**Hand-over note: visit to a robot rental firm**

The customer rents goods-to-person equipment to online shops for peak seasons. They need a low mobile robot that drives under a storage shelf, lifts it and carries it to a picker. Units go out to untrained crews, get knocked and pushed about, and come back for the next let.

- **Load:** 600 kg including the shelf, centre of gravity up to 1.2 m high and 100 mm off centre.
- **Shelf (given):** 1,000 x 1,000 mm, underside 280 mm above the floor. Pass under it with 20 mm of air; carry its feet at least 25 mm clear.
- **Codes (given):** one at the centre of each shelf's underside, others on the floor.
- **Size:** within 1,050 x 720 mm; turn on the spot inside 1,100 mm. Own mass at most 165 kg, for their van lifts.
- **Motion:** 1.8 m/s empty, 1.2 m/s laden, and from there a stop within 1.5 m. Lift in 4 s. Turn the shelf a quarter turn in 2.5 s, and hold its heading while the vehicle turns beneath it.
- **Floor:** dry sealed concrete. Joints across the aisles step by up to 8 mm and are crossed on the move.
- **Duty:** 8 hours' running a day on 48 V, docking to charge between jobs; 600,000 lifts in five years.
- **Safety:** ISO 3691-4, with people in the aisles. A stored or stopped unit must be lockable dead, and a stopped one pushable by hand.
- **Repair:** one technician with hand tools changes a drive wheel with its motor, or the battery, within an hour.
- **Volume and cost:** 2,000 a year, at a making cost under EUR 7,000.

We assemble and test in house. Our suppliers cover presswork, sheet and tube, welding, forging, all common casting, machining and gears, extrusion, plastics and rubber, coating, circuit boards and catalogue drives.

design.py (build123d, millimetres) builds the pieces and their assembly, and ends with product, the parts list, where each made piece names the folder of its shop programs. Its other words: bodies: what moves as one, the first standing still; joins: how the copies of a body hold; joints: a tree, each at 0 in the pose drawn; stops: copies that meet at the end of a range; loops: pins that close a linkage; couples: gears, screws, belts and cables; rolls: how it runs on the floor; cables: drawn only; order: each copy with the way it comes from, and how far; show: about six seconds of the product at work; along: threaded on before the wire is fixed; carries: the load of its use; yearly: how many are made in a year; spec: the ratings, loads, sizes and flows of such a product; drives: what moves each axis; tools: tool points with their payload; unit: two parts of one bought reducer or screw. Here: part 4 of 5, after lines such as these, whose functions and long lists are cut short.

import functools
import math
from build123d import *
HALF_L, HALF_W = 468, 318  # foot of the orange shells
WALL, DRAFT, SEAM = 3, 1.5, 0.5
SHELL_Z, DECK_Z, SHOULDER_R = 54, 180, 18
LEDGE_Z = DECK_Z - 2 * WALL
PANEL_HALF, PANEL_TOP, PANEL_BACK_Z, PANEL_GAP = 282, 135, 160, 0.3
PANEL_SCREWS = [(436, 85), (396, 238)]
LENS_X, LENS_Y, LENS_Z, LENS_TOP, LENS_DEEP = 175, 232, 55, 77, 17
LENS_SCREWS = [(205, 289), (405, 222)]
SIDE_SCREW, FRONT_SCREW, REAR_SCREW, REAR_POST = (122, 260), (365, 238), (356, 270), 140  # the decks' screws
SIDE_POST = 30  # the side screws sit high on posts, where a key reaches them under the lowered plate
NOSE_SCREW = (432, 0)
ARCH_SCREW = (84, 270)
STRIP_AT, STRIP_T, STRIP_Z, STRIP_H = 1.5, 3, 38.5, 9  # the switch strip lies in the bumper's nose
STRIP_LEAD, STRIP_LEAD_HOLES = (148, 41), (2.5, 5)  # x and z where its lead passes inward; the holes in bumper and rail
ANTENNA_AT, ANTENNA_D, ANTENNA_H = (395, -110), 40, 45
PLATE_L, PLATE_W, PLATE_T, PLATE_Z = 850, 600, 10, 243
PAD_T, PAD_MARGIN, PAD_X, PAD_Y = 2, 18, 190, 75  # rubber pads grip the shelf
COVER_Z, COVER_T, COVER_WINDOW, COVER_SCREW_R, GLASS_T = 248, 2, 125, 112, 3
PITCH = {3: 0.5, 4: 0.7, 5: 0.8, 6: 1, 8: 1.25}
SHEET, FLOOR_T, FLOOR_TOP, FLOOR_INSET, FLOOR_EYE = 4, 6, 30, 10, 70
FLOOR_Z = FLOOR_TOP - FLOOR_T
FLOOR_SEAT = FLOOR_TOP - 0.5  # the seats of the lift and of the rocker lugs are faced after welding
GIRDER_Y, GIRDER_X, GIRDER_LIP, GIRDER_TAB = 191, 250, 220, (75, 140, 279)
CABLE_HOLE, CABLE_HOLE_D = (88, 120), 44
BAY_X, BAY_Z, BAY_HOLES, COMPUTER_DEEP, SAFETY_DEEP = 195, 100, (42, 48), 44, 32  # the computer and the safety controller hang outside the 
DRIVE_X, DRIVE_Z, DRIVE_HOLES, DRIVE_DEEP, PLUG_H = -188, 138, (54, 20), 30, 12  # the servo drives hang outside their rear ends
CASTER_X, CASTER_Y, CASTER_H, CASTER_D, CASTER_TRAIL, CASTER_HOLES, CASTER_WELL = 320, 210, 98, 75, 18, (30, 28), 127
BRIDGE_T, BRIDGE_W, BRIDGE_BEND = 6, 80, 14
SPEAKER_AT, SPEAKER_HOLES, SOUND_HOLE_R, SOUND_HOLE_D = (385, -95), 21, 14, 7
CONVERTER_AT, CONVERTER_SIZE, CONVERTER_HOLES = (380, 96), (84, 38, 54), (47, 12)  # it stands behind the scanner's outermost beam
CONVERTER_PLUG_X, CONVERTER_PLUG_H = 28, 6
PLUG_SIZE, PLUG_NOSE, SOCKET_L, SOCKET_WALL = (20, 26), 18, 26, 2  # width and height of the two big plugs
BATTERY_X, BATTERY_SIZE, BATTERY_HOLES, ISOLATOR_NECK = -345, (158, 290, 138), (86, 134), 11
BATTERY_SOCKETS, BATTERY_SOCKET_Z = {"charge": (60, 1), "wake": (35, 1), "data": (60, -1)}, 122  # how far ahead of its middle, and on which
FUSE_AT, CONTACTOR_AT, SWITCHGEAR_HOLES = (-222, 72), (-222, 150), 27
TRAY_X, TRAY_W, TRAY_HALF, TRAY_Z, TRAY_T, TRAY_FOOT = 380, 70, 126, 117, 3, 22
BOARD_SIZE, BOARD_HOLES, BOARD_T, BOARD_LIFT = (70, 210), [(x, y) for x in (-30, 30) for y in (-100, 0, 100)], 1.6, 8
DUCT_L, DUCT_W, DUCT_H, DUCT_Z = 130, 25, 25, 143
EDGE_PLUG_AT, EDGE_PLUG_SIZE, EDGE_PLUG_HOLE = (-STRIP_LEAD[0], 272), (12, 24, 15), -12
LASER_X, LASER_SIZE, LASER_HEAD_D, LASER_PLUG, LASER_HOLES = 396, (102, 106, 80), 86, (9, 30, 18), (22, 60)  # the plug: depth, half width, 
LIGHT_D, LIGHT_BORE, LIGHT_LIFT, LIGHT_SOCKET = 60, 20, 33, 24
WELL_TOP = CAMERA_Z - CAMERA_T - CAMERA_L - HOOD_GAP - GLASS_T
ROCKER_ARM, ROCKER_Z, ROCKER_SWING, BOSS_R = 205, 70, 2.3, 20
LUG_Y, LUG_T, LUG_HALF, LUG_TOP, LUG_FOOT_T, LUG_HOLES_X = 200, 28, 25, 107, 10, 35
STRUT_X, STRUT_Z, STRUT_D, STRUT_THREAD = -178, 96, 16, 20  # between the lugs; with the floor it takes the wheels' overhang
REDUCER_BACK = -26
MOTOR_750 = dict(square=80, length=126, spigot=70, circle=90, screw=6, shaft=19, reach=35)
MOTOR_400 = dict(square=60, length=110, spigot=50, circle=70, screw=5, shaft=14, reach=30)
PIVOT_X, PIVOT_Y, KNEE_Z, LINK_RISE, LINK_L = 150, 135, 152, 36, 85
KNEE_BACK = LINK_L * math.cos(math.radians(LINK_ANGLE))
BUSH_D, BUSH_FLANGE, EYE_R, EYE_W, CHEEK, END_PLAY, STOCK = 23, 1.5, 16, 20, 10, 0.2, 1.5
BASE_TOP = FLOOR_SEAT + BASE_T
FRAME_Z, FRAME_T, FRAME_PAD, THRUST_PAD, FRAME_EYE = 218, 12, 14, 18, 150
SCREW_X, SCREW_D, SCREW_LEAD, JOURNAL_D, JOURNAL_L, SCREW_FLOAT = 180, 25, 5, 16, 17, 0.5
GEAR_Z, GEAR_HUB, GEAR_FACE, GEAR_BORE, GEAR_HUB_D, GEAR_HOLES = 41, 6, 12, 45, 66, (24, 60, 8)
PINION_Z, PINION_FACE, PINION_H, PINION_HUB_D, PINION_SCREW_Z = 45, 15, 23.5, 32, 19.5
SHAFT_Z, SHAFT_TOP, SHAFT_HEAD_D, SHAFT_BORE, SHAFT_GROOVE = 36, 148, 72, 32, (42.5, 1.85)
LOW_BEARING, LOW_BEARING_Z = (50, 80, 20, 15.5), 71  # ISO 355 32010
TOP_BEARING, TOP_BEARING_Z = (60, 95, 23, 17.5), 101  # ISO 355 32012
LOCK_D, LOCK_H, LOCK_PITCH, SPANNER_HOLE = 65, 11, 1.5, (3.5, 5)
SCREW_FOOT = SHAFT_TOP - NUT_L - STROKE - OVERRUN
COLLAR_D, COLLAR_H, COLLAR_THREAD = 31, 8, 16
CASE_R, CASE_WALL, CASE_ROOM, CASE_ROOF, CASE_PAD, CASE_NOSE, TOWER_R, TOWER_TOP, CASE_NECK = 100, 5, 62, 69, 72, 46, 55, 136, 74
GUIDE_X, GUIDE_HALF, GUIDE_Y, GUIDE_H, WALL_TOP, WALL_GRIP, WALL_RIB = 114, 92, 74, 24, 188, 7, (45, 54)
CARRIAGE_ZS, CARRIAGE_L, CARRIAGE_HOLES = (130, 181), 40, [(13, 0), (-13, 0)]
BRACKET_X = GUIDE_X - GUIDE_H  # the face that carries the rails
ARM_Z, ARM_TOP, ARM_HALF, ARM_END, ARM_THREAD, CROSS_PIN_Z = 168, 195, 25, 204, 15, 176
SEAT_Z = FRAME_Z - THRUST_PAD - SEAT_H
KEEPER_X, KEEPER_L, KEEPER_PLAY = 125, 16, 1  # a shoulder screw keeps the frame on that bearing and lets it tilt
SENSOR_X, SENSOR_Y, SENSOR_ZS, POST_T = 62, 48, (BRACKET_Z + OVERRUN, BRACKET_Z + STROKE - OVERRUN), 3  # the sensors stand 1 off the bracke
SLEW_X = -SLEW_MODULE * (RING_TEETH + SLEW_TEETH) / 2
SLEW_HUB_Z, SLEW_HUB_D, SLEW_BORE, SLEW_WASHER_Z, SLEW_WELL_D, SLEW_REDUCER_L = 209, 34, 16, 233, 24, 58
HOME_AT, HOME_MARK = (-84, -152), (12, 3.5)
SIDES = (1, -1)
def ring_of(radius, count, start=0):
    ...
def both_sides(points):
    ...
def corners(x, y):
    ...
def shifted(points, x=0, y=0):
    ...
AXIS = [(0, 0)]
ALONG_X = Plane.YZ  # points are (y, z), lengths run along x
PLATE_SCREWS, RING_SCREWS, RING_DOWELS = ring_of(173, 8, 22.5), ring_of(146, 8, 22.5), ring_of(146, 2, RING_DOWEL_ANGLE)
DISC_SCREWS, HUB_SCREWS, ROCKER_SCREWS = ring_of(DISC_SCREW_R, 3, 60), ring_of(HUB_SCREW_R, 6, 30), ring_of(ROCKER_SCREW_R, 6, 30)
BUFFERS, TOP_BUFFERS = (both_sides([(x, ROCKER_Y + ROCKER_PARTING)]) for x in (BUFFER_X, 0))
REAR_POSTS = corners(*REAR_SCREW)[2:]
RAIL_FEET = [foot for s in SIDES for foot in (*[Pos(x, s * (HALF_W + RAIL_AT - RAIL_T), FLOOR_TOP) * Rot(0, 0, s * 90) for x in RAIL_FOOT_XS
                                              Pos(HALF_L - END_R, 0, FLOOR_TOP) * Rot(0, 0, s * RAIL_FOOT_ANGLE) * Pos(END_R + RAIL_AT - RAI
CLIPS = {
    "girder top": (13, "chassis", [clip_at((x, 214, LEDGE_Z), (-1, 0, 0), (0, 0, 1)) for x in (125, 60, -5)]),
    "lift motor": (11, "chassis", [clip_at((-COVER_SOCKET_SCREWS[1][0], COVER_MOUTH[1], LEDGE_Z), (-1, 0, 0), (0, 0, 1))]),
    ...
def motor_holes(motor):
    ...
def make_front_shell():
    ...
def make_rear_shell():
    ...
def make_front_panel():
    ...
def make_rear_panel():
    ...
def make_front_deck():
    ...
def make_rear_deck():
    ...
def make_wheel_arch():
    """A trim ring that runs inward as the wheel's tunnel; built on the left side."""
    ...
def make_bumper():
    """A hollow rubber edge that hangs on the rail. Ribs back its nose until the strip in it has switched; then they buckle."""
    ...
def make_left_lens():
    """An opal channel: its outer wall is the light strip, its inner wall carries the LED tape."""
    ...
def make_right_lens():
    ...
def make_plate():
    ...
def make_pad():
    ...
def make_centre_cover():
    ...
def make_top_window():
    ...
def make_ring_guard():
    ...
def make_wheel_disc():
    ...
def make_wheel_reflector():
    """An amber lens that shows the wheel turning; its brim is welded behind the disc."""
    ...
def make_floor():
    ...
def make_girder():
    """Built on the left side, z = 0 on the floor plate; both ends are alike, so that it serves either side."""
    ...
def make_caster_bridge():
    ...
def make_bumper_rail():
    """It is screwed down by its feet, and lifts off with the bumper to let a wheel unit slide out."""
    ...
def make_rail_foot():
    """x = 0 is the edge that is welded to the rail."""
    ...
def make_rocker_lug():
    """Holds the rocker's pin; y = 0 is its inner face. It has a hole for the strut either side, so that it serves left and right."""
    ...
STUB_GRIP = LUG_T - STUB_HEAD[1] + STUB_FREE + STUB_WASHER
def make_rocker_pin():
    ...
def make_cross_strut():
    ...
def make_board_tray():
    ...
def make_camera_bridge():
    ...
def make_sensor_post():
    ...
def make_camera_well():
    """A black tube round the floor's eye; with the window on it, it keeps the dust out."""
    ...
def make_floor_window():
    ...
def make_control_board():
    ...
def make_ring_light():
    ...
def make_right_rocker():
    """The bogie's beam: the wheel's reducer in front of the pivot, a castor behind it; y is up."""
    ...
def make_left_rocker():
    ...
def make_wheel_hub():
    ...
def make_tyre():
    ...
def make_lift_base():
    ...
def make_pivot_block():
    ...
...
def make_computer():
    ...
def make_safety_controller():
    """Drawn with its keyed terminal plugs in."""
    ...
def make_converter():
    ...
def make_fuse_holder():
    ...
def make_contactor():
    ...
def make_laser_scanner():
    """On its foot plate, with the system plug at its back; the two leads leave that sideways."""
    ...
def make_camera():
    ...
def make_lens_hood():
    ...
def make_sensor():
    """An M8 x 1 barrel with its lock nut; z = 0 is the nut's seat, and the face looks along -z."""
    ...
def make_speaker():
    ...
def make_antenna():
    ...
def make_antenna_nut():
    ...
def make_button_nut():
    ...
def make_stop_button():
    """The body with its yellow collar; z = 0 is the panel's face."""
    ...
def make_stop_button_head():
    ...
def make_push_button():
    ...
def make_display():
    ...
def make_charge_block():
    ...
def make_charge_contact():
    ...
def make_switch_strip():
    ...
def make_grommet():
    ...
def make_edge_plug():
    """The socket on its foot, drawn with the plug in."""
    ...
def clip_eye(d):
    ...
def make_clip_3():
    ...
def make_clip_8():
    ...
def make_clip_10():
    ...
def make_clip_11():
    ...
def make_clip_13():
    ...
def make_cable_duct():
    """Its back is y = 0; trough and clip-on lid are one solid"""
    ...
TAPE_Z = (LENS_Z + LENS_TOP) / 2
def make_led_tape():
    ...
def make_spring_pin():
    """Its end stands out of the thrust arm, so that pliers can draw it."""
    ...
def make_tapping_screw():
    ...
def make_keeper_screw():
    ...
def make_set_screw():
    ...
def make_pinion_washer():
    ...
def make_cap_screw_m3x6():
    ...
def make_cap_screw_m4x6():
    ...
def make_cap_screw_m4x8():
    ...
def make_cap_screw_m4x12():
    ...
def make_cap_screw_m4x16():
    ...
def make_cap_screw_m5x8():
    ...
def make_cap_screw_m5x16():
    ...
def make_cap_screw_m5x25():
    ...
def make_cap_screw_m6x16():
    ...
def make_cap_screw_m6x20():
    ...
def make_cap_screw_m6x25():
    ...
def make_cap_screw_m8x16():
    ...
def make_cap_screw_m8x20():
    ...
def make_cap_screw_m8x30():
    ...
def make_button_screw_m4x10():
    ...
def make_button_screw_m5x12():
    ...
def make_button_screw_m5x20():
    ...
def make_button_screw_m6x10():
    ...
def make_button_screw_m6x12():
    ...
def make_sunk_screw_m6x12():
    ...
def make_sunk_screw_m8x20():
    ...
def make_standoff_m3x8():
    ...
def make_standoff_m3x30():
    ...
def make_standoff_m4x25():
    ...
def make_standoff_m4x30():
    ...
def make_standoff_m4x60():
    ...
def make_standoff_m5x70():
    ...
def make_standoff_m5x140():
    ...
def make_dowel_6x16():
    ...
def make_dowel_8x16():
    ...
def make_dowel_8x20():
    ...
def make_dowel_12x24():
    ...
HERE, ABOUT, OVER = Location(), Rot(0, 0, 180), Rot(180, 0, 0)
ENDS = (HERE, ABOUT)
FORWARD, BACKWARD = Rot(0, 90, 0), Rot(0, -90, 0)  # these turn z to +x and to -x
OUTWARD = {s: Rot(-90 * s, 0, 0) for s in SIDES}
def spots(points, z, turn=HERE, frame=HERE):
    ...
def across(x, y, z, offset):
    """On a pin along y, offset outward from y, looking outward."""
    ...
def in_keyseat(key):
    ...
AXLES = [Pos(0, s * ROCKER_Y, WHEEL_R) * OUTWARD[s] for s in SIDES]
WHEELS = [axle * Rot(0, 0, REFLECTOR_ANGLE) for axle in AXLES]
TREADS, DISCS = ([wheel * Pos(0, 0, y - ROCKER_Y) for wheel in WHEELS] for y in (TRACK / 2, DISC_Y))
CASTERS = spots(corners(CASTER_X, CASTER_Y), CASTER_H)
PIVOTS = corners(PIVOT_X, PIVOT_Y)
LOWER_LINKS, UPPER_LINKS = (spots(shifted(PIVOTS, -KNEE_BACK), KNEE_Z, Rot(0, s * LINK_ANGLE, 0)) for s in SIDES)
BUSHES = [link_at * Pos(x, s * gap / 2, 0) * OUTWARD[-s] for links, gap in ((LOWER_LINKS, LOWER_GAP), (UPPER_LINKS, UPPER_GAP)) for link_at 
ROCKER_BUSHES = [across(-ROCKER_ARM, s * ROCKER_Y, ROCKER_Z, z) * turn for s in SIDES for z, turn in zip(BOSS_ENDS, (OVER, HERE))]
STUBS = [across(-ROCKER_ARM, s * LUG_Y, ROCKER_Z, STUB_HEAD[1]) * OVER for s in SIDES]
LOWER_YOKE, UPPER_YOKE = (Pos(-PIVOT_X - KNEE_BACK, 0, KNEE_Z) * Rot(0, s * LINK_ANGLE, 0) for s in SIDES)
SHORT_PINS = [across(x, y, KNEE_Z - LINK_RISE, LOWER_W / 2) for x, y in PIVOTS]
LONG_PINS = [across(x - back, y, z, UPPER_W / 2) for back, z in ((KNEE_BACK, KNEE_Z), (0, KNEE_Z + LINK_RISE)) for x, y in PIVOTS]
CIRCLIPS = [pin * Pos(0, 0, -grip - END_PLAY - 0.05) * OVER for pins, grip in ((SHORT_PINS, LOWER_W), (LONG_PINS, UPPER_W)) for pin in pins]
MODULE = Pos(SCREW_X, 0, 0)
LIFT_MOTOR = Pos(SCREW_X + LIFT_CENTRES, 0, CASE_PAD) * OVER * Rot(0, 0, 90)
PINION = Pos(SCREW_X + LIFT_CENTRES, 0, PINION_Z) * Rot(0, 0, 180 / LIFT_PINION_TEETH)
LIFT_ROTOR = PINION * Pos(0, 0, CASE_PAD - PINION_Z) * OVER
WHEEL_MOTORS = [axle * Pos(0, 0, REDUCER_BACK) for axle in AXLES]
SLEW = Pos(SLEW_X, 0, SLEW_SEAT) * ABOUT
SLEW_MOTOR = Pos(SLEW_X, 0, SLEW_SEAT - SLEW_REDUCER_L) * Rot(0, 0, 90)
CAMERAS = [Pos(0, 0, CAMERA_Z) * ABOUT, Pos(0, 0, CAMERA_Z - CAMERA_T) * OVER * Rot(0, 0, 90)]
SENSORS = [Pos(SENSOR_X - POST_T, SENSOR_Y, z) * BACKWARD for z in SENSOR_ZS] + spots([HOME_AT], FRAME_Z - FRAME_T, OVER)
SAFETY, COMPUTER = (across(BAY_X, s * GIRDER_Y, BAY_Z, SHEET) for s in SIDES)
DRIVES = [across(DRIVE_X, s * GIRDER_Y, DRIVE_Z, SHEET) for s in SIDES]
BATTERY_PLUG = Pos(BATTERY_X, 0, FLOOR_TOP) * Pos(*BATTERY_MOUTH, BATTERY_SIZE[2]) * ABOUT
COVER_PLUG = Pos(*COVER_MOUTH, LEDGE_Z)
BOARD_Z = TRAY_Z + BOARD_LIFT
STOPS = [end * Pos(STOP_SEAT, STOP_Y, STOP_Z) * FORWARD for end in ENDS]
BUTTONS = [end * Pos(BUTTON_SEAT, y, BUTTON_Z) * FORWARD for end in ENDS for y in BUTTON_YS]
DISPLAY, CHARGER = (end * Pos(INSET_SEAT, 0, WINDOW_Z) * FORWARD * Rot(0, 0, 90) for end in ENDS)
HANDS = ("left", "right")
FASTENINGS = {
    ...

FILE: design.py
    "board": ("Cap screw M3x6", "chassis", spots(shifted(BOARD_HOLES, TRAY_X), BOARD_Z + BOARD_T)),
    "lens posts": ("Standoff M4x25", "chassis", spots(both_sides(LENS_SCREWS), FLOOR_TOP)),
    "lenses": ("Button screw M4x10", "chassis", spots(both_sides(LENS_SCREWS), LENS_Z + 2.5)),
    "front posts": ("Standoff M5x70", "chassis", spots(both_sides([FRONT_SCREW]), CASTER_H + BRIDGE_T)),
    "rear posts": ("Standoff M5x140", "chassis", spots(REAR_POSTS, FLOOR_TOP)),
    **{f"{name} panel": ("Tapping screw", "chassis", spots(both_sides(PANEL_SCREWS), PANEL_BACK_Z - WALL, OVER, end)) for name, end in zip(("front", "rear"), ENDS)},
    "arches": ("Cap screw M4x8", "chassis", spots(corners(*ARCH_SCREW), LEDGE_Z + WALL)),
    "side posts": ("Standoff M4x30", "chassis", spots(corners(*SIDE_SCREW), DECK_Z - WALL)),
    "deck sides": ("Button screw M4x10", "chassis", spots(corners(*SIDE_SCREW), DECK_Z + SIDE_POST)),
    "front deck": ("Button screw M5x12", "chassis", spots(both_sides([FRONT_SCREW]), DECK_Z)),
    "deck nose": ("Tapping screw", "chassis", spots([NOSE_SCREW], DECK_Z)),
    "rear deck": ("Button screw M5x20", "chassis", spots(REAR_POSTS, DECK_Z)),
}


def seated(piece, shape):
    return [seat * shape for name, _, seats in FASTENINGS.values() if name == piece for seat in seats]


def clips_of(size):
    return [seat for d, _, seats in CLIPS.values() if d == size for seat in seats]


def placed(places, shape):
    return [place * shape for place in places]


if __name__ == "__main__":
    assembly = Compound(children=[
        Pos(0, 0, FLOOR_Z) * make_floor(),  # Floor-1
        *placed([end * Pos(0, 0, FLOOR_TOP) for end in ENDS], make_girder()),  # Girder
        *placed(spots(both_sides([(CASTER_X, CASTER_Y)]), FLOOR_TOP), make_caster_bridge()),  # Caster bridge
        *placed(ENDS, make_bumper_rail()),  # Bumper rail
        *placed([end * foot for end in ENDS for foot in RAIL_FEET], make_rail_foot()),  # Rail foot
        *placed(CASTERS, make_caster_plate()),  # Caster plate
        *placed(CASTERS, make_caster_fork()),  # Caster fork
        *placed([caster * Pos(-CASTER_TRAIL, s * 17, CASTER_D / 2 - CASTER_H) * OUTWARD[s] for caster in CASTERS for s in SIDES], make_caster_wheel()),  # Caster wheel
        AXLES[0] * make_left_rocker(),  # Left rocker-1
        AXLES[1] * make_right_rocker(),  # Right rocker-1
        *placed([Pos(-ROCKER_ARM, s * LUG_Y, FLOOR_SEAT) * end for s, end in zip(SIDES, ENDS)], make_rocker_lug()),  # Rocker lug
        *placed(STUBS, make_rocker_pin()),  # Rocker pin
        *placed(ROCKER_BUSHES, make_rocker_bush()),  # Rocker bush
        *placed([stub * Pos(0, 0, -STUB_GRIP) for stub in STUBS], make_rocker_washer()),  # Rocker washer
        *placed([stub * Pos(0, 0, -STUB_GRIP - END_PLAY - 0.05) * OVER for stub in STUBS], make_rocker_circlip()),  # Rocker circlip
        Pos(STRUT_X, 0, STRUT_Z) * OUTWARD[1] * make_cross_strut(),  # Cross strut-1
        *placed(spots(BUFFERS, FLOOR_TOP) + spots(TOP_BUFFERS, LEDGE_Z - SHEET, OVER), make_buffer()),  # Buffer
        *placed([*WHEEL_MOTORS, LIFT_MOTOR], make_servo_750()),  # Servo 750
        *placed([*WHEEL_MOTORS, LIFT_ROTOR], make_servo_750_rotor()),  # Servo 750 rotor
        *placed(AXLES, make_wheel_reducer()),  # Wheel reducer
        *placed(AXLES, make_wheel_reducer_input()),  # Wheel reducer input
        *placed(WHEELS, make_wheel_reducer_output()),  # Wheel reducer output
        *placed(TREADS, make_wheel_hub()),  # Wheel hub
        *placed(TREADS, make_tyre()),  # Tyre
        *placed(DISCS, make_wheel_disc()),  # Wheel disc
        *placed(DISCS, make_wheel_reflector()),  # Wheel reflector
        Pos(0, 0, FLOOR_SEAT) * make_lift_base(),  # Lift base-1
        *placed(spots(PIVOTS, BASE_TOP), make_pivot_block()),  # Pivot block
        *placed(LOWER_LINKS[:2], make_lower_link()),  # Lower link
        *placed(UPPER_LINKS[:2], make_upper_link()),  # Upper link
        LOWER_YOKE * make_lower_yoke(),  # Lower yoke-1
        UPPER_YOKE * make_upper_yoke(),  # Upper yoke-1
        Pos(-KNEE_BACK, 0, KNEE_Z) * make_middle_frame(),  # Middle frame-1
        Pos(0, 0, FRAME_Z) * make_upper_frame(),  # Upper frame-1
        *placed(BUSHES, make_bush()),  # Bush
        *placed(SHORT_PINS, make_short_pin()),  # Short pin
        *placed(LONG_PINS, make_long_pin()),  # Long pin
        *placed(CIRCLIPS, make_pin_circlip()),  # Pin circlip
        MODULE * make_lift_case(),  # Lift case-1
        MODULE * make_hollow_shaft(),  # Hollow shaft-1
        MODULE * Pos(0, 0, TOP_BEARING_Z) * make_top_bearing_cup(),  # Top bearing cup-1
        MODULE * Pos(0, 0, TOP_BEARING_Z) * make_top_bearing_cone(),  # Top bearing cone-1
        MODULE * Pos(0, 0, LOW_BEARING_Z + LOW_BEARING[2]) * OVER * make_low_bearing_cup(),  # Low bearing cup-1
        MODULE * Pos(0, 0, LOW_BEARING_Z + LOW_BEARING[2]) * OVER * make_low_bearing_cone(),  # Low bearing cone-1
        MODULE * Pos(0, 0, TOWER_TOP - 10) * make_top_seal(),  # Top seal-1
        MODULE * Pos(0, 0, LOW_BEARING_Z - 0.5) * OVER * make_low_seal(),  # Low seal-1
        MODULE * Pos(0, 0, LOW_BEARING_Z - LOCK_H) * make_locking_ring(),  # Locking ring-1
        MODULE * Pos(0, 0, GEAR_Z) * make_lift_gear(),  # Lift gear-1
        MODULE * in_keyseat(SHAFT_KEY) * make_gear_key(),  # Gear key-1
        MODULE * Pos(0, 0, GEAR_Z - 0.05) * OVER * make_gear_circlip(),  # Gear circlip-1
        MODULE * Pos(0, 0, SHAFT_TOP) * make_ball_nut(),  # Ball nut-1
        MODULE * make_ball_screw(),  # Ball screw-1
        MODULE * Pos(0, 0, SCREW_FOOT) * make_stop_collar(),  # Stop collar-1
        PINION * make_lift_pinion(),  # Lift pinion-1
        LIFT_ROTOR * in_keyseat(MOTOR_KEY) * make_motor_key(),  # Motor key-1
        PINION * Pos(-MOTOR_750["shaft"] / 2 - 6, 0, PINION_SCREW_Z) * BACKWARD * make_set_screw(),  # Set screw-1
        HERE * make_lifting_bracket(),  # Lifting bracket-1
        HERE * make_thrust_arm(),  # Thrust arm-1
        Pos(SCREW_X - 19, 0, CROSS_PIN_Z) * FORWARD * make_spring_pin(),  # Spring pin-1
        MODULE * Pos(0, 0, SEAT_Z) * make_thrust_bearing_cup(),  # Thrust bearing cup-1
        MODULE * Pos(0, 0, SEAT_Z) * make_thrust_bearing_ball(),  # Thrust bearing ball-1
        Pos(KEEPER_X, 0, ARM_TOP) * make_keeper_screw(),  # Keeper screw-1
        *placed(spots(both_sides([(BRACKET_X, GUIDE_Y)]), 0), make_guide_rail()),  # Guide rail
        *placed([Pos(BRACKET_X, s * GUIDE_Y, z) for z in CARRIAGE_ZS for s in SIDES], make_guide_carriage()),  # Guide carriage
        SLEW_MOTOR * make_servo_400(),  # Servo 400-1
        SLEW_MOTOR * make_servo_400_rotor(),  # Servo 400 rotor-1
        HERE * make_lead_hanger(),  # Lead hanger-1
        SLEW * make_slew_reducer(),  # Slew reducer-1
        SLEW * make_slew_reducer_input(),  # Slew reducer input-1
        SLEW * make_slew_reducer_output(),  # Slew reducer output-1
        SLEW * in_keyseat(SLEW_KEY) * make_slew_key(),  # Slew key-1
        Pos(SLEW_X, 0, SLEW_HUB_Z) * ABOUT * make_slew_pinion(),  # Slew pinion-1
        Pos(SLEW_X, 0, SLEW_WASHER_Z) * make_pinion_washer(),  # Pinion washer-1
        Pos(0, 0, FRAME_Z) * make_slewing_ring_inner(),  # Slewing ring inner-1
        Pos(0, 0, FRAME_Z) * make_slewing_ring_outer(),  # Slewing ring outer-1
        Pos(0, 0, FRAME_Z) * make_ring_guard(),  # Ring guard-1
        Pos(0, 0, COVER_Z) * make_centre_cover(),  # Centre cover-1
        Pos(0, 0, COVER_Z) * OVER * make_top_window(),  # Top window-1
        Pos(0, 0, PLATE_Z) * make_plate(),  # Plate-1
        *placed([end * Pos(0, 0, PLATE_Z + PLATE_T) * side for end in ENDS for side in (HERE, Pos(0, 0, PAD_T) * OVER)], make_pad()),  # Pad
        Pos(0, 0, BASE_TOP) * make_camera_bridge(),  # Camera bridge-1
        *placed(CAMERAS, make_camera()),  # Camera
        *placed([camera * Pos(0, 0, LIGHT_LIFT) for camera in CAMERAS], make_ring_light()),  # Ring light
        Pos(0, 0, FLOOR_SEAT) * make_camera_well(),  # Camera well-1
        Pos(0, 0, WELL_TOP) * make_floor_window(),  # Floor window-1
        Pos(0, 0, WELL_TOP + GLASS_T) * make_lens_hood(),  # Lens hood-1
        Pos(SENSOR_X, SENSOR_Y, BASE_TOP) * make_sensor_post(),  # Sensor post-1
        *placed(SENSORS, make_sensor()),  # Sensor
        Pos(BATTERY_X, 0, FLOOR_TOP) * make_battery(),  # Battery-1
        Pos(BATTERY_X, 0, FLOOR_TOP) * ISOLATOR * make_isolator_knob(),  # Isolator knob-1
        Pos(*FUSE_AT, FLOOR_SEAT) * make_fuse_holder(),  # Fuse holder-1
        Pos(*CONTACTOR_AT, FLOOR_SEAT) * make_contactor(),  # Contactor-1
        BATTERY_PLUG * make_battery_plug(),  # Battery plug-1
        COVER_PLUG * make_cover_socket(),  # Cover socket-1
        COVER_PLUG * make_cover_plug(),  # Cover plug-1
        *placed(DRIVES, make_servo_drive()),  # Servo drive
        SAFETY * make_safety_controller(),  # Safety controller-1
        Pos(*CONVERTER_AT, FLOOR_TOP) * make_converter(),  # Converter-1
        COMPUTER * make_computer(),  # Computer-1
        Pos(TRAY_X, 0, FLOOR_TOP) * make_board_tray(),  # Board tray-1
        Pos(TRAY_X, 0, BOARD_Z) * make_control_board(),  # Control board-1
        Pos(LASER_X, 0, FLOOR_TOP) * make_laser_scanner(),  # Laser scanner-1
        Pos(*SPEAKER_AT, FLOOR_TOP) * make_speaker(),  # Speaker-1
        *placed([end * Pos(0, GIRDER_Y + SHEET, DUCT_Z) for end in ENDS], make_cable_duct()),  # Cable duct
        *placed([across(x, y, CABLE_HOLE[1], 0) for x, y in corners(CABLE_HOLE[0], GIRDER_Y)], make_grommet()),  # Grommet
        *placed(clips_of(3), make_clip_3()),  # Clip 3
        *placed(clips_of(8), make_clip_8()),  # Clip 8
        *placed(clips_of(10), make_clip_10()),  # Clip 10
        *placed(clips_of(11), make_clip_11()),  # Clip 11
        *placed(clips_of(13), make_clip_13()),  # Clip 13
        Pos(*EDGE_PLUG_AT, FLOOR_TOP) * make_edge_plug(),  # Edge plug-1
        *placed(ENDS, make_switch_strip()),  # Switch strip
        *placed(ENDS, make_bumper()),  # Bumper
        HERE * make_left_lens(),  # Left lens-1
        HERE * make_right_lens(),  # Right lens-1
        *placed([Pos(0, 0, TAPE_Z) * turn for turn in (HERE, OVER)], make_led_tape()),  # LED tape

        HERE * make_front_shell(),  # Front shell-1
        ABOUT * make_rear_shell(),  # Rear shell-1
        HERE * make_front_panel(),  # Front panel-1
        ABOUT * make_rear_panel(),  # Rear panel-1
        *placed(STOPS, make_stop_button()),  # Stop button
        *placed(STOPS, make_stop_button_head()),  # Stop button head
        *placed(BUTTONS, make_push_button()),  # Push button
        *placed([button * Pos(0, 0, -WALL) * OVER for button in STOPS + BUTTONS], make_button_nut()),  # Button nut
        DISPLAY * make_display(),  # Display-1
        CHARGER * make_charge_block(),  # Charge block-1
        *placed([CHARGER * Pos(s * 20, 0, 0) for s in SIDES], make_charge_contact()),  # Charge contact
        *placed(ENDS, make_wheel_arch()),  # Wheel arch
        HERE * make_front_deck(),  # Front deck-1
        ABOUT * make_rear_deck(),  # Rear deck-1
        Pos(*ANTENNA_AT, DECK_Z) * make_antenna(),  # Antenna-1
        Pos(*ANTENNA_AT, DECK_Z - WALL) * OVER * make_antenna_nut(),  # Antenna nut-1
        *seated("Button screw M4x10", make_button_screw_m4x10()),  # Button screw M4x10
        *seated("Button screw M5x12", make_button_screw_m5x12()),  # Button screw M5x12
        *seated("Button screw M5x20", make_button_screw_m5x20()),  # Button screw M5x20
        *seated("Button screw M6x10", make_button_screw_m6x10()),  # Button screw M6x10
        *seated("Button screw M6x12", make_button_screw_m6x12()),  # Button screw M6x12
        *seated("Cap screw M3x6", make_cap_screw_m3x6()),  # Cap screw M3x6
        *seated("Cap screw M4x12", make_cap_screw_m4x12()),  # Cap screw M4x12
        *seated("Cap screw M4x16", make_cap_screw_m4x16()),  # Cap screw M4x16
        *seated("Cap screw M4x6", make_cap_screw_m4x6()),  # Cap screw M4x6
        *seated("Cap screw M4x8", make_cap_screw_m4x8()),  # Cap screw M4x8
        *seated("Cap screw M5x16", make_cap_screw_m5x16()),  # Cap screw M5x16
        *seated("Cap screw M5x25", make_cap_screw_m5x25()),  # Cap screw M5x25
        *seated("Cap screw M5x8", make_cap_screw_m5x8()),  # Cap screw M5x8
        *seated("Cap screw M6x16", make_cap_screw_m6x16()),  # Cap screw M6x16
        *seated("Cap screw M6x20", make_cap_screw_m6x20()),  # Cap screw M6x20
        *seated("Cap screw M6x25", make_cap_screw_m6x25()),  # Cap screw M6x25
        *seated("Cap screw M8x16", make_cap_screw_m8x16()),  # Cap screw M8x16
        *seated("Cap screw M8x20", make_cap_screw_m8x20()),  # Cap screw M8x20
        *seated("Cap screw M8x30", make_cap_screw_m8x30()),  # Cap screw M8x30
        *seated("Dowel 6x16", make_dowel_6x16()),  # Dowel 6x16
        *seated("Dowel 8x16", make_dowel_8x16()),  # Dowel 8x16
        *seated("Dowel 8x20", make_dowel_8x20()),  # Dowel 8x20
        *seated("Dowel 12x24", make_dowel_12x24()),  # Dowel 12x24
        *seated("Standoff M3x30", make_standoff_m3x30()),  # Standoff M3x30
        *seated("Standoff M3x8", make_standoff_m3x8()),  # Standoff M3x8
        *seated("Standoff M4x25", make_standoff_m4x25()),  # Standoff M4x25
        *seated("Standoff M4x30", make_standoff_m4x30()),  # Standoff M4x30
        *seated("Standoff M4x60", make_standoff_m4x60()),  # Standoff M4x60
        *seated("Standoff M5x70", make_standoff_m5x70()),  # Standoff M5x70
        *seated("Standoff M5x140", make_standoff_m5x140()),  # Standoff M5x140
        *seated("Sunk screw M6x12", make_sunk_screw_m6x12()),  # Sunk screw M6x12
        *seated("Sunk screw M8x20", make_sunk_screw_m8x20()),  # Sunk screw M8x20
        *seated("Tapping screw", make_tapping_screw()),  # Tapping screw
    ])


# ---------------------------------------------------------------- harness

# The control board's sockets: what plugs in, and where it stands on the board.
SOCKETS = {"supply": (-27, 80), "left drive": (-27, 52), "main switch": (-27, 32), "battery": (-27, 13), "home": (-27, -42), "speaker": (-27, -55),
           "right drive": (-27, -69), "computer": (-27, -86), "left light": (27, 71), "display": (27, 16), "start": (27, -50), "right light": (27, -86)}


def run(d, *points, body="chassis"):
    """A cable's way along straight runs between corners, which it rounds with 3.5 diameters."""
    points = [Vector(p) for p in points]
    ways = [(b - a).normalized() for a, b in zip(points, points[1:])]
    way = [(points[0], ways[0])]
    for corner, before, after in zip(points[1:], ways, ways[1:]):
        back = 3.5 * d * math.tan(math.radians(before.get_angle(after)) / 2)
        way += [(corner - before * back, before), (corner + after * back, after)]
    return [[body, [round(v, 2) for v in p], [round(v, 3) for v in w]] for p, w in [*way, (points[-1], ways[-1])]]


def cable(d, colour, *points, hangs=()):
    """hangs is its end on a moving body, from which it runs free to its first point."""
    return {"d": d, "finish": f"{colour} rubber", "through": [*map(list, hangs), *run(d, *points)]}


# Each of these gives the last corner of a cable, out from its socket, and then the socket.
def to_face(unit, at, deep, out):
    return [(unit * Pos(*at, deep + z)).position for z in (out, 0)]


def to_board(name, out):
    return to_face(Pos(TRAY_X, 0, BOARD_Z), SOCKETS[name], BOARD_T, out)


def to_drive(hand, name, out):
    return to_face(DRIVES[HANDS.index(hand)], DRIVE_PLUGS[name], DRIVE_DEEP + PLUG_H, out)


def to_safety(name, out):
    return to_face(SAFETY, SAFETY_PLUGS[name], SAFETY_DEEP + PLUG_H, out)


def to_computer(name):
    """A booted RJ45 plug stands 35 out of its port."""
    return to_face(COMPUTER, COMPUTER_PORTS[name], COMPUTER_DEEP + 2, 50)


def to_converter(end):
    """Its leads leave level, clear of the tray's edge and of the studs under it."""
    return to_face(Pos(*CONVERTER_AT, FLOOR_TOP), (end * CONVERTER_PLUG_X, 0), CONVERTER_SIZE[2] + CONVERTER_PLUG_H, 14)


def to_battery(name, out):
    x, side = BATTERY_SOCKETS[name]
    return to_face(across(BATTERY_X + x, side * BATTERY_SIZE[1] / 2, FLOOR_TOP + BATTERY_SOCKET_Z, 0), (0, 0), 3, out)


def to_plug(plug, y, z, out):
    return to_face(plug * ALONG_X.location, (y, z), -20, -out)


def to_cover_socket(y, z, out):
    return to_face(COVER_PLUG * ALONG_X.location, (y, z), SOCKET_L, out)


def duct(side, lane):
    """Ahead through the trunking outside a girder; its lanes lie three abreast, counted from the bottom."""
    y, z = side * (GIRDER_Y + SHEET + 4.5 + 7 * (lane % 3)), DUCT_Z + 5.5 + 7 * (lane // 3)
    return [(s * (DUCT_L / 2 + 12), y, z) for s in (-1, 1)]


def clipped(use, d, angle, before, after):
    """Two corners, before and after a row of clips; the lead lies against their eyes' wall at that angle."""
    size, _, seats = CLIPS[use]
    lane, = shifted(ring_of((size - d) / 2, 1, angle), *clip_eye(size))
    return [(seat * Pos(x, *lane)).position for seat, x in ((seats[0], -before), (seats[-1], after))]


def to_strip(end):
    """From a switch strip inward through bumper and rail."""
    return [(end * STRIP_LEAD[0], y, STRIP_LEAD[1]) for y in (HALF_W + STRIP_AT, EDGE_PLUG_AT[1] + EDGE_PLUG_SIZE[1] / 2)]


def to_scanner(side, out):
    deep, half, high = LASER_PLUG
    return [(LASER_X - (LASER_SIZE[0] + deep) / 2, side * (half + y), FLOOR_TOP + high) for y in (out, 0)]


# The leads that ride on the lift are of drag-chain grade, and flex only between a clip on the upper frame and one on the chassis.
# The plate motor's bow through a level quarter circle of radius 80; the home sensor's rolls in an upright loop.
PLATE_POWER = run(6, (SLEW_X - 10, -36, 47), *clipped("hanger", 6, 0, 8, 30), body="upper frame")
PLATE_ENCODER = run(4, (SLEW_X + 10, -36, 47), (SLEW_X + 10, -43, 47), *clipped("hanger", 4, 180, 11, 30), body="upper frame")
HOME_LEAD = run(3, (*HOME_AT, 194), (*HOME_AT, 183), (-66, -155, 183), *clipped("home, moving", 3, 0, 12, 45), body="upper frame")
CABLES = [
    # 48 V: battery, fuse, contactor, drives and converter
    cable(6, "red", *to_plug(BATTERY_PLUG, -5, 19, 24)[::-1], (-222, 58, 187), (-222, 58, 60)),
    cable(6, "red", (-222, 86, 60), (-222, 86, 110), (-222, 142, 110), (-222, 142, 85)),
    cable(6, "red", (-222, 162, 82), (-222, 181, 82), (-259, 187, 129), (-264, 220, 140), (-260, 258, 145), *to_drive("left", "plus", 21)),
    cable(6, "red", (-226, 158, 82), (-250, 158, 82), (-260, 125, 100), (-262, -190, 144), (-268, -262, 141), *to_drive("right", "plus", 19)),
    cable(6, "black", *to_plug(BATTERY_PLUG, -5, 7, 22)[::-1], (-268, 155, 174), (-270, 262, 152), *to_drive("left", "minus", 24)),
    cable(6, "black", *to_plug(BATTERY_PLUG, 5, 7, 22)[::-1], (-268, -155, 174), (-282, -262, 135), *to_drive("right", "minus", 24)),
    cable(4, "red", *to_plug(BATTERY_PLUG, 5, 19, 7)[::-1], (-266, 39, 195), (-324, 148, 178), (-290, 236, 148), (-245, 266, 132), (-169, 282, 144), (-120, 264, 145), *duct(1, 7), (98, 220, 162), (256, 204, 146), (307, 131, 126), (328, 106, 104), *to_converter(-1)),
    # the rear cover's leads end in its plug: charge contacts, stop button, main switch and brake release
    cable(4, "red", (-443.5, 25, 132), (-443.5, 92, 132), (-424, 148, 141), (-350, 196, 164), *to_plug(COVER_PLUG, -5, 7, 20)),
    cable(4, "black", (-443.5, -20, 127), (-443.5, -20, 110), (-435, 105, 119), (-422, 160, 131), (-350, 187, 155), *to_plug(COVER_PLUG, 5, 7, 22)),
    cable(3, "yellow", (-414, -190, 98), (-400, -190, 98), (-400, -175, 140), (-432, -140, 146), (-432, 140, 146), (-415, 165, 155), (-335, 195, 172), *to_plug(COVER_PLUG, -5, 19, 22)),
    cable(3, "grey", (-410, 190, 110), (-396, 190, 110), (-385, 215, 160), (-335, 215, 172), *to_plug(COVER_PLUG, 5, 19, 22)),
    cable(3, "yellow", (-410, 160, 110), (-405, 160, 110), (-361, 178, 142), (-326, 192, 167), *to_plug(COVER_PLUG, 0, 19, 22)),
    # and go on from its socket
    cable(7, "black", *to_cover_socket(4, 19, 25)[::-1], (-195, 267, 192), (-283, 255, 183), (-287, 225, 173), *to_battery("charge", 30)),
    cable(2, "grey", *to_cover_socket(6, 10, 9)[::-1], (-211, 232, 184), (-260, 232, 180), (-310, 215, 152), *to_battery("wake", 25)),
    cable(4, "yellow", *to_cover_socket(0, 11, 17)[::-1], *clipped("girder top", 4, 261, 12, 118)[::-1], (162, 225, 178), (177, 257, 141), *to_safety("rear cover", 9)),
    cable(3, "grey", *to_cover_socket(-6, 11, 30)[::-1], *clipped("girder top", 3, 304, 10, 140)[::-1], *clipped("lift motor", 3, 284, 20, 10)[::-1], (255, 150, 170), (320, 100, 155), *to_board("main switch", 22)),
    # motors: phases with brake, and encoder
    cable(7, "orange", (-80, 150, 108), (-78, 215, 105), (-120, 278, 131), *to_drive("left", "wheel", 11), hangs=[("left rocker", (-46, 95, 80), (-1, 0, 0))]),
    cable(4, "green", (-88, 150, 116), (-90, 205, 110), (-115, 272, 112), *to_drive("left", "wheel encoder", 35), hangs=[("left rocker", (-46, 95, 100), (-1, 0, 0))]),
    cable(7, "orange", (-78, -150, 122), (-80, -205, 127), (-100, -262, 150), *to_drive("right", "wheel", 25), hangs=[("right rocker", (-46, -95, 100), (-1, 0, 0))]),
    cable(4, "green", (-88, -150, 118), (-77, -227, 148), (-135, -258, 160), *to_drive("right", "wheel encoder", 12), hangs=[("right rocker", (-46, -95, 80), (-1, 0, 0))]),
    cable(7, "orange", (278, 46, 187), (278, 110, 187), *clipped("lift motor", 7, 150, 16, 4), *clipped("girder top", 7, 80, 20, 17), (-64, 212, 192), (-66, 240, 163), (-111, 264, 160), *to_drive("left", "axis", 22)),
    cable(4, "green", (298, 46, 187), (298, 70, 187), (283, 81, 181), *clipped("lift motor", 4, 340, 11, 5), *clipped("girder top", 4, 347, 8, 102), (-170, 224, 182), (-209, 248, 173), *to_drive("left", "axis encoder", 27)),
    cable(6, "orange", *clipped("plate motor", 6, 0, 16, 6)[::-1], (-93, -170, 86), (-87, -189, 105), (-97, -260, 117), *to_drive("right", "axis", 21), hangs=PLATE_POWER),
    cable(4, "green", *clipped("plate motor", 4, 180, 12, 6)[::-1], (-116, -150, 84), (-98, -155, 110), (-96, -205, 110), (-118, -270, 112), *to_drive("right", "axis encoder", 33), hangs=PLATE_ENCODER),
    # safety controller: supply, drives, wheel speeds, lift sensors, contactor, bumpers, scanner and front buttons
    cable(4, "red", *to_converter(1)[::-1], (385, 112, 104), (335, 115, 106), (300, 180, 120), (262, 270, 116), *to_safety("supply", 40)),
    cable(5, "yellow", *to_drive("left", "stop", 18)[::-1], (-159, 258, 140), (-130, 239, 152), *duct(1, 6), (100, 222, 153), (131, 271, 150), *to_safety("left drive", 22)),
    cable(5, "yellow", *to_drive("right", "stop", 16)[::-1], (-155, -261, 139), (-100, -202, 125), (-117, -161, 101), *clipped("crossing", 5, 180, 5, 16)[::-1], (-100, 144, 101), (-94, 197, 104), (-106, 218, 120), (-89, 208, 143), *duct(1, 1), (96, 238, 128), *to_safety("right drive", 28)),
    cable(5, "green", *to_drive("left", "speed", 46)[::-1], (-161, 239, 176), (-146, 225, 183), *clipped("girder top", 5, 197, 9, 84)[::-1], (161, 220, 183), (204, 303, 142), *to_safety("left speed", 5)),
    cable(5, "green", *to_drive("right", "speed", 31)[::-1], (-117, -225, 144), (-63, -209, 134), (-85, -190, 112), (-97, -144, 83), *clipped("crossing", 5, 0, 4, 17)[::-1], (-103, 118, 56), (-87, 183, 100), (-78, 235, 124), (-108, 251, 130), (-113, 230, 164), *duct(1, 2), (89, 230, 167), (160, 256, 136), *to_safety("right speed", 19)),
    cable(4, "yellow", (47, 48, 76), (33, 48, 76), (33, 67, 81), (59, 93, 94), *clipped("sensor leads", 4, 180, 19, 9), (83, 184, 103), (113, 229, 112), (136, 248, 110), *to_safety("lift low", 19)),
    cable(4, "yellow", (47, 48, 137), (33, 48, 137), (32, 64, 127), (59, 96, 104), *clipped("sensor leads", 4, 0, 4, 15), (85, 192, 112), (115, 232, 116), (138, 258, 109), *to_safety("lift high", 11)),
    cable(3, "yellow", (-202, 150, 66), (-188, 150, 66), (-180, 180, 66), (-100, 180, 70), (-100, 180, 112), (-100, 202, 114), (-105, 200, 146), *duct(1, 0), (100, 215, 146), (135, 268, 135), *to_safety("contactor", 29)),
    cable(2, "yellow", *to_strip(1), (152, 262, 45), *to_safety("front bumper", 14)),
    cable(2, "yellow", *to_strip(-1)),
    cable(3, "yellow", (-148, 260, 41), (-148, 215, 41), (-125, 200, 45), *clipped("rear edge", 3, 0, 12, 14)[::-1], (-116, 200, 140), *duct(1, 4), (125, 268, 120), *to_safety("rear bumper", 29)),
    cable(6, "yellow", *to_scanner(1, 9)[::-1], (329, 97, 72), (296, 177, 119), (255, 249, 140), (248, 291, 113), *to_safety("laser", 19)),
    cable(3, "yellow", (414, 190, 98), (402, 190, 98), (400, 192, 135), (270, 255, 132), *to_safety("front stop", 14)),
    cable(3, "yellow", (410, -160, 110), (403, -160, 110), (391, -147, 111), (332, -105, 124), (337, 109, 121), (293, 227, 106), *to_safety("reset", 20)),
    # control board
    cable(5, "red", *to_safety("board", 32)[::-1], (285, 270, 112), (345, 150, 138), *to_board("supply", 21)),
    cable(4, "black", *to_computer("supply")[::-1], (290, -285, 122), (345, -150, 138), *to_board("computer", 19)),
    cable(4, "grey", *to_drive("left", "bus", 15)[::-1], (-160, 252, 163), (-122, 245, 163), (-112, 203, 155), *duct(1, 3), (140, 206, 156), (275, 206, 156), *to_board("left drive", 29)),
    cable(4, "grey", *to_drive("right", "bus", 52)[::-1], (-125, -289, 152), (-95, -235, 162), *duct(-1, 4), (275, -206, 153), *to_board("right drive", 27)),
    cable(3, "grey", *to_battery("data", 30)[::-1], (-288, -250, 164), (-125, -246, 164), (-110, -205, 162), *duct(-1, 6), (265, -200, 161), *to_board("battery", 37)),
    cable(3, "grey", *clipped("home, fixed", 3, 0, 45, 16), (-80, -174, 142), (-88, -202, 135), *duct(-1, 1), (262, -205, 147), *to_board("home", 24), hangs=HOME_LEAD),
    cable(3, "grey", (*SPEAKER_AT, 60), (*SPEAKER_AT, 75), (336, -95, 75), (336, -75, 146), *to_board("speaker", 22)),
    cable(3, "grey", (410, -190, 110), (398, -190, 110), (400, -131, 125), *to_board("start", 13)),
    cable(3, "grey", (446, 16, 141), *to_board("display", 14.4)),
    cable(2, "grey", (215, 304.6, 71), (215, 304.6, 145), (330, 210, 145), *to_board("left light", 22)),
    cable(2, "grey", (215, -304.6, 71), (215, -304.6, 145), (330, -210, 145), *to_board("right light", 22)),
    # computer: cameras, scanner and radio
    cable(4, "blue", (-20, -9, 114), (-62, -9, 114), (-49, -35, 103), (40, -79, 93), *clipped("camera leads", 4, 180, 8, 12), (73, -177, 109), (99, -206, 121), (111, -229, 130), *to_computer("upper camera")),
    cable(4, "blue", (-9, -20, 89), (-9, -66, 89), (50, -68, 94), *clipped("camera leads", 4, 0, 20, 14), (84, -175, 108), (90, -230, 113), (125, -290, 115), *to_computer("lower camera")),
    cable(4, "blue", *to_scanner(-1, 40)[::-1], (320, -160, 120), (272, -255, 116), (266, -291, 100), *to_computer("laser")),
    cable(3, "black", (*ANTENNA_AT, 168), (*ANTENNA_AT, 135), (290, -288, 132), *to_computer("radio")),
    # each ring light is fed by its camera
    *[cable(1.5, "grey", *[(camera * Pos(0, y, z)).position for y, z in ((LIGHT_SOCKET, LIGHT_LIFT), (LIGHT_SOCKET, 11), (16, 11))]) for camera in CAMERAS],
]


# ---------------------------------------------------------------- words of the product

UP, DOWN, AHEAD, ASTERN, LEFT, RIGHT = [0, 0, 1], [0, 0, -1], [1, 0, 0], [-1, 0, 0], [0, 1, 0], [0, -1, 0]
FOUR = (1, 2, 3, 4)
PAIRS = list(zip((1, 2), HANDS, SIDES))
ORANGE, BLACK, POWDER = "#f2640c plastic", "#1d1f22 plastic", "#222426 paint"


def copies(piece, numbers):
    return [f"{piece}-{n}" for n in numbers]


def each(number, *pieces):
    return [f"{piece}-{number}" for piece in pieces]


def fasteners(use):
    piece, _, seats = FASTENINGS[use]
    uses = list(FASTENINGS)
    before = sum(len(FASTENINGS[other][2]) for other in uses[:uses.index(use)] if FASTENINGS[other][0] == piece)
    return copies(piece, range(before + 1, before + len(seats) + 1))


def clips(use):
    d, _, seats = CLIPS[use]
    return [f"Clip {d}-{n}" for n, seat in enumerate(clips_of(d), 1) if seat in seats]


def z_of(place):
    return [round(v, 4) + 0 for v in place.z_axis.direction]


def put(names, way, travel, **more):
    return {"put": names, "from": way, "travel": travel, **more}


def fasten(*uses, travel=40):
    return [put(fasteners(use), z_of(FASTENINGS[use][2][0]), travel) for use in uses]


def clip_on(*uses):
    return [step for use in uses for step in (put(clips(use), z_of(CLIPS[use][2][0]), 15), *fasten(f"{use} clips", travel=15))]


def group(name, first, *steps):
    return {"group": name, "steps": [{"put": first}, *steps]}


def bushed(numbers):
    return [put([f"Bush-{n}"], z_of(BUSHES[n - 1]), CHEEK + 0.2) for n in numbers]


def link_bushes(tier, n):
    return range(16 * tier + 4 * n - 3, 16 * tier + 4 * n + 1)


def rocker_bushes(n):
    return copies("Rocker bush", (2 * n - 1, 2 * n))


# The bodies of the two tiers: the piece, the corner of its hinge, and its bushes. Links stand at the front corners, a yoke at both rear ones.
KNEE_LINKS = {name: entry for tier, word in enumerate(("Lower", "Upper")) for name, entry in (
    *[(f"{word.lower()} link {n}", (f"{word} link-{n}", n, link_bushes(tier, n))) for n in (1, 2)],
    (f"{word.lower()} yoke", (f"{word} yoke-1", 3, [*link_bushes(tier, 3), *link_bushes(tier, 4)])))}
LOWER_TIER, UPPER_TIER = list(KNEE_LINKS)[:3], list(KNEE_LINKS)[3:]


def pinned(piece, numbers):
    pins, skip = (SHORT_PINS, 0) if piece == "Short pin" else (LONG_PINS, len(SHORT_PINS))
    return [step for n in numbers for step in (put([f"{piece}-{n}"], z_of(pins[n - 1]), 80), put([f"Pin circlip-{skip + n}"], z_of(CIRCLIPS[skip + n - 1]), 5))]


def thread(d, start, end, points=AXIS, male=False, pitch=None, plane=Plane.XY):
    ends = lambda u, v, w: [round(c, 3) for c in plane.from_local_coords((u, v, w))]
    return [{"male": male, "d": d, "pitch": pitch or PITCH[d], "from": ends(u, v, start), "to": ends(u, v, end)} for u, v in points]


def made(material, finish, *names, **more):
    return {name: {"folder": name.lower().replace(" ", "_"), "material": material, "finish": finish, **more} for name in names}


def bought(sold_as, material, finish, grams, threads=()):
    return {"bought": sold_as, "material": material, "finish": finish, "grams": grams, **({"threads": threads} if threads else {})}


def standard(name):
    kind, _, size = name.rpartition(" ")
    return {"bought": {"Cap screw": "ISO4762", "Button screw": "ISO7380", "Sunk screw": "ISO10642", "Dowel": "ISO2338"}[kind] + " " + size}


SERVO_750 = "servo motor 80 frame, 48 V 750 W, 2.4 N m, 3000 rpm, with safety-rated sin/cos encoder and 24 V spring brake"
SERVO_400 = "servo motor 60 frame, 48 V 400 W, 1.27 N m, 3000 rpm, with encoder and 24 V spring brake"
WHEEL_REDUCER = "planetary wheel reducer 14:1, 75 N m, 4 kN radial, sealed, with output bearings and input clamp"
SLEW_REDUCER = "planetary reducer 60 frame, 40:1, 40 N m, 1.5 kN radial, with input clamp"
SLEWING_RING = "four-point ball slewing bearing 268 x 384 x 25, sealed, 126 hardened outer teeth of module 3, holes to order"
BALL_SCREW = "ball screw and nut 25 x 5, thread 128 long, 16.9 kN, ends machined to order"
GUIDE = "low profile rail 15, 160 long, with two short carriages, each 5.3 kN dynamic and 9.4 kN static"
THRUST_BEARING = "spherical plain thrust bearing GE 12 AW, 12 x 35 x 13, PTFE lined, 37 kN"
CASTER = "twin-wheel swivel castor 75 x 20 polyurethane, tapped top plate, 250 kg"
STOP_BUTTON = "emergency stop button 16 mm, 30 mm head, short body, twist release, 2 NC"
CHARGE_BLOCK = "charging contact block, two poles, 60 V 30 A, snap-in"
BATTERY = "lithium iron phosphate battery pack 48 V 24 Ah, with protection, thermistors, shunt, wake input, output and charge switches, and a lockable 100 A rotary isolator"

PIECES = {
    **made("structural steel S355", POWDER, "Floor", "Caster bridge"),
    **made("structural steel S355", "zinc steel", "Lift base"),
    **made("mild steel S235", POWDER, "Girder", "Bumper rail", "Rail foot"),
    **made("mild steel S235", "zinc steel", "Cross strut", "Sensor post", "Board tray", "Camera bridge", "Lead hanger"),
    **made("ductile iron", "#3a3d40 paint", "Left rocker", "Right rocker", "Rocker lug", "Pivot block"),
    **made("ductile iron", "zinc steel", "Lower link", "Upper link", "Lower yoke", "Upper yoke", "Middle frame"),
    **made("cast iron", "#3a3d40 paint", "Lift case", "Wheel hub"),
    **made("aluminium A356", POWDER, "Upper frame"),
    **made("aluminium 6061-T6", "aluminium", "Lifting bracket", "Thrust arm"),
    **made("aluminium 6061-T6", "#45464e paint", "Plate", "Centre cover"),
    **made("alloy steel 42CrMo4", "ground steel", "Short pin", "Long pin", "Rocker pin"),
    **made("steel C45", "blackened steel", "Lift gear", "Lift pinion", "Slew pinion"),
    **made("steel C45", "bright steel", "Hollow shaft", threads=thread(LOW_BEARING[0], GEAR_TOP, LOW_BEARING_Z - 2, male=True, pitch=LOCK_PITCH)),
    **made("steel C45", "bright steel", "Locking ring", threads=thread(LOW_BEARING[0], 0, LOCK_H, pitch=LOCK_PITCH)),
    **made("steel C45", "blackened steel", "Stop collar"),
    **made("TPU", "#202022 rubber", "Tyre"),
    **made("rubber EPDM", "#26282a rubber", "Bumper"),
    **made("rubber NBR", "#3c3d44 rubber", "Pad"),
    **made("PC-ABS", ORANGE, "Front shell", "Rear shell"),
    **made("PC-ABS", BLACK, "Front deck", "Rear deck", "Front panel", "Rear panel"),
    **made("ABS", BLACK, "Wheel arch", "Wheel disc", "Ring guard"),
    **made("acrylic", ORANGE, "Wheel reflector"),
    **made("PC", "#8dffb0 plastic", "Left lens", "Right lens"),
    **made("acrylic", "clear", "Top window", "Floor window"),
    **made("PVC", BLACK, "Camera well"),
    **made("FR4", "green plastic", "Control board", "Ring light"),
    "Servo 750": bought(SERVO_750, "aluminium", "black paint", 2900),
    "Servo 750 rotor": bought(SERVO_750, "steel", "bright steel", 165),
    "Servo 400": bought(SERVO_400, "aluminium", "black paint", 1500),
    "Servo 400 rotor": bought(SERVO_400, "steel", "bright steel", 85),
    "Wheel reducer": bought(WHEEL_REDUCER, "steel", "grey steel", 2900, thread(6, 0, -10, ROCKER_SCREWS) + thread(6, REDUCER_BACK, REDUCER_BACK + 12, motor_holes(MOTOR_750))),
    "Wheel reducer input": bought(WHEEL_REDUCER, "steel", "bright steel", 200),
    "Wheel reducer output": bought(WHEEL_REDUCER, "steel", "bright steel", 715, thread(8, OUTPUT_FACE, OUTPUT_FACE - 12, HUB_SCREWS)),
    "Slew reducer": bought(SLEW_REDUCER, "steel", "grey steel", 850, thread(5, 0, -13, motor_holes(MOTOR_400)) + thread(5, -SLEW_REDUCER_L, 14 - SLEW_REDUCER_L, motor_holes(MOTOR_400))),
    "Slew reducer input": bought(SLEW_REDUCER, "steel", "bright steel", 90),
    "Slew reducer output": bought(SLEW_REDUCER, "steel", "bright steel", 97, thread(6, SLEW_TIP, SLEW_TIP - 14)),
    "Slewing ring inner": bought(SLEWING_RING, "bearing steel", "grey steel", 3650),
    "Slewing ring outer": bought(SLEWING_RING, "bearing steel", "blackened steel", 4200, thread(8, PLATE_Z - FRAME_Z, PLATE_Z - FRAME_Z - 14, PLATE_SCREWS)),
    "Ball screw": bought(BALL_SCREW, "bearing steel", "bright steel", 559, thread(8, SCREW_FOOT, SCREW_FOOT + COLLAR_THREAD)),
    "Ball nut": bought(BALL_SCREW, "bearing steel", "grey steel", 368),
    "Guide rail": bought(GUIDE, "bearing steel", "ground steel", 195),
    "Guide carriage": bought(GUIDE, "bearing steel", "ground steel", 90, thread(4, GUIDE_H, GUIDE_H - 6, CARRIAGE_HOLES, plane=ALONG_X)),
    "Thrust bearing cup": bought(THRUST_BEARING, "bearing steel", "ground steel", 35),
    "Thrust bearing ball": bought(THRUST_BEARING, "bearing steel", "ground steel", 37),
    "Top bearing cup": bought("taper roller bearing 32012, 60 x 95 x 23", "bearing steel", "ground steel", 200),
    "Top bearing cone": bought("taper roller bearing 32012, 60 x 95 x 23", "bearing steel", "ground steel", 390),
    "Low bearing cup": bought("taper roller bearing 32010, 50 x 80 x 20", "bearing steel", "ground steel", 135),
    "Low bearing cone": bought("taper roller bearing 32010, 50 x 80 x 20", "bearing steel", "ground steel", 240),
    "Top seal": bought("rotary shaft seal 72 x 95 x 10, type A, nbr", "rubber NBR", "black rubber", 50),
    "Low seal": bought("rotary shaft seal 65 x 80 x 8, type A, nbr", "rubber NBR", "black rubber", 28),
    "Bush": bought("flanged composite bush 20 x 23 x 11.5, flange 30", "mild steel strip with sintered bronze and PTFE lining", "tin-plated steel", 12),
    "Rocker bush": bought("flanged composite bush 25 x 28 x 16.5, flange 35", "mild steel strip with sintered bronze and PTFE lining", "tin-plated steel", 26),
    "Rocker washer": bought("hardened support washer DIN 988 S 25 x 35 x 2", "spring steel", "ground steel", 7.3),
    "Rocker circlip": {**bought("shaft circlip DIN 471 25 x 1.2, groove 23.9 x 1.3", "spring steel", "blackened spring steel", 1.9), "flexible": True},
    "Pin circlip": {**bought("shaft circlip DIN 471 20 x 1.2, groove 19 x 1.3", "spring steel", "blackened spring steel", 1.3), "flexible": True},
    "Gear circlip": {**bought("shaft circlip DIN 471 45 x 1.75, groove 42.5 x 1.85", "spring steel", "blackened spring steel", 7.5), "flexible": True},
    "Gear key": bought("parallel key DIN6885 A 6 x 6 x 14, steel C45", "steel C45", "bright steel", 3.6),
    "Motor key": bought("parallel key DIN6885 A 6 x 6 x 20, steel C45", "steel C45", "bright steel", 5.3),
    "Slew key": bought("parallel key DIN6885 A 5 x 5 x 20, steel C45", "steel C45", "bright steel", 3.7),
    "Spring pin": bought("slotted spring pin ISO 8752 5 x 50", "spring steel", "blackened spring steel", 4.7),
    "Keeper screw": bought("shoulder screw ISO 7379 8 x 16, M6", "steel", "blackened steel", 14, thread(6, 0, -11, male=True)),
    "Pinion washer": bought("large or penny washer ISO7093 M6, 18 x 1.6, zinc steel", "zinc steel", "zinc steel", 2.8),
    "Buffer": bought("rubber stop buffer 20 x 15, tapped hole M6", "rubber", "black rubber", 11, thread(6, 0, 8)),
    "Caster plate": bought(CASTER, "zinc steel", "zinc steel", 520, thread(8, 0, -12, corners(*CASTER_HOLES))),
    "Caster fork": bought(CASTER, "zinc steel", "zinc steel", 450),
    "Caster wheel": bought(CASTER, "polyurethane on nylon", "dark grey plastic", 110),
    "Battery": bought(BATTERY, "steel", "#2c4f7c paint", 12000),
    "Isolator knob": bought(BATTERY, "PA6", "red plastic", 12),
    "Fuse holder": bought("fuse holder with 80 A 58 V bolt-down fuse", "plastic", "black plastic", 70),
    "Battery plug": bought("keyed latching battery plug, two poles 60 V 90 A and two 10 A", "PA6", "red plastic", 25),
    "Cover plug": bought("keyed latching cable plug, two poles 60 V 30 A and 16 signal pins", "PA6", "black plastic", 22),
    "Cover socket": bought("keyed socket with foot, two poles 60 V 30 A and 16 signal pins", "PA6", "black plastic", 16),
    "Contactor": bought("dc contactor 80 V 100 A, coil 24 V 3 W with suppressor, mirror contact", "plastic", "black plastic", 190),
    "Safety controller": bought("two-channel safety controller 24 V 7 W, PL e, with speed and direction monitor for two sin/cos encoders, inputs for stop buttons, 8k2 edges, "
                                "proximity sensors and scanner, tested 2 A outputs, three field-select pairs, CANopen", "plastic", "yellow plastic", 380),
    "Servo drive": bought("twin servo drive 48 V, 2 x 20 A, 50 A peak, CANopen, inrush limiter, two-channel safe torque off, encoder loop-through, a supply and an output for each brake", "aluminium", "aluminium", 420),
    "Converter": bought("dc converter 48 V to 24 V, 150 W", "aluminium", "aluminium", 450),
    "Computer": bought("fanless navigation computer 24 V 30 W, with inertial unit, radio and three Ethernet ports, two of them PoE sources to IEEE 802.3af", "aluminium", "dark grey paint", 600),
    "Laser scanner": bought("safety laser scanner 102 x 106 x 80, type 3, PL d, 3 m field, 24 V 4 W, Ethernet, a pair of tested stop outputs and three field-select pairs", "aluminium", "black paint", 670),
    "Camera": bought("code reading camera with lens, powered over Ethernet to IEEE 802.3af, 6 W with its 24 V light output", "aluminium", "black paint", 60),
    "Sensor": bought("inductive proximity sensor M8 x 1 with lock nut, flush, 2 mm on all metals, 24 V PNP", "brass", "nickel", 12, thread(8, 0, -18, male=True, pitch=1)),
    "Speaker": bought("full-range loudspeaker 52 x 52 x 30, 8 ohm, 5 W", "steel", "black paint", 110),
    "Cable duct": bought("self-adhesive mini trunking 25 x 25 with lid, cut 130 long", "PVC", "grey plastic", 18),
    "Grommet": bought("open rubber grommet for a 44 hole in 4 mm sheet", "rubber", "black rubber", 3),
    **{f"Clip {d}": bought(f"nylon P-clip for {d} mm, 10 wide, M4", "PA6", "black plastic", grams) for d, grams in ((3, 0.4), (8, 0.6), (10, 0.7), (11, 0.7), (13, 0.8))},
    "Edge plug": bought("keyed two-pole plug and socket with foot, 24 V", "PA6", "black plastic", 6),
    "Lens hood": bought("self-adhesive black foam washer 22 x 12 x 3", "foam", "black rubber", 0.1),
    "Switch strip": bought("ribbon switch for safety edges, 9 x 3, 24 V, with 8k2 end resistor", "PVC", "black plastic", 45),
    "LED tape": {**bought("green LED tape 24 V 2 W, 10 wide, self-adhesive", "silicone", "#3cff78 plastic", 8), "flexible": True},
    "Stop button": bought(STOP_BUTTON, "plastic", "yellow plastic", 12, thread(16, 0, -10, male=True, pitch=1)),
    "Stop button head": bought(STOP_BUTTON, "plastic", "red plastic", 6),
    "Push button": bought("panel push button 16 mm, momentary, 2 NO, 3 A, lit 24 V", "stainless steel", "#7b6cff plastic", 14, thread(16, 0, -12, male=True, pitch=1)),
    "Button nut": bought("hex lock nut M16x1, 19 across flats, 2.5 high", "brass", "nickel", 2.6, thread(16, 0, 2.5, pitch=1)),

    "Display": bought("status display module 24 V, CAN, snap-in for a 76 x 28 cut-out", "plastic", "#101014 plastic", 35),
    "Charge block": bought(CHARGE_BLOCK, "PA6", "black plastic", 35),
    "Charge contact": bought(CHARGE_BLOCK, "copper", "nickel", 17),
    "Antenna": bought("dual-band stub antenna 40 x 45, M12 x 1 stud", "plastic", "#14161c plastic", 60, thread(12, 0, -12, male=True, pitch=1)),
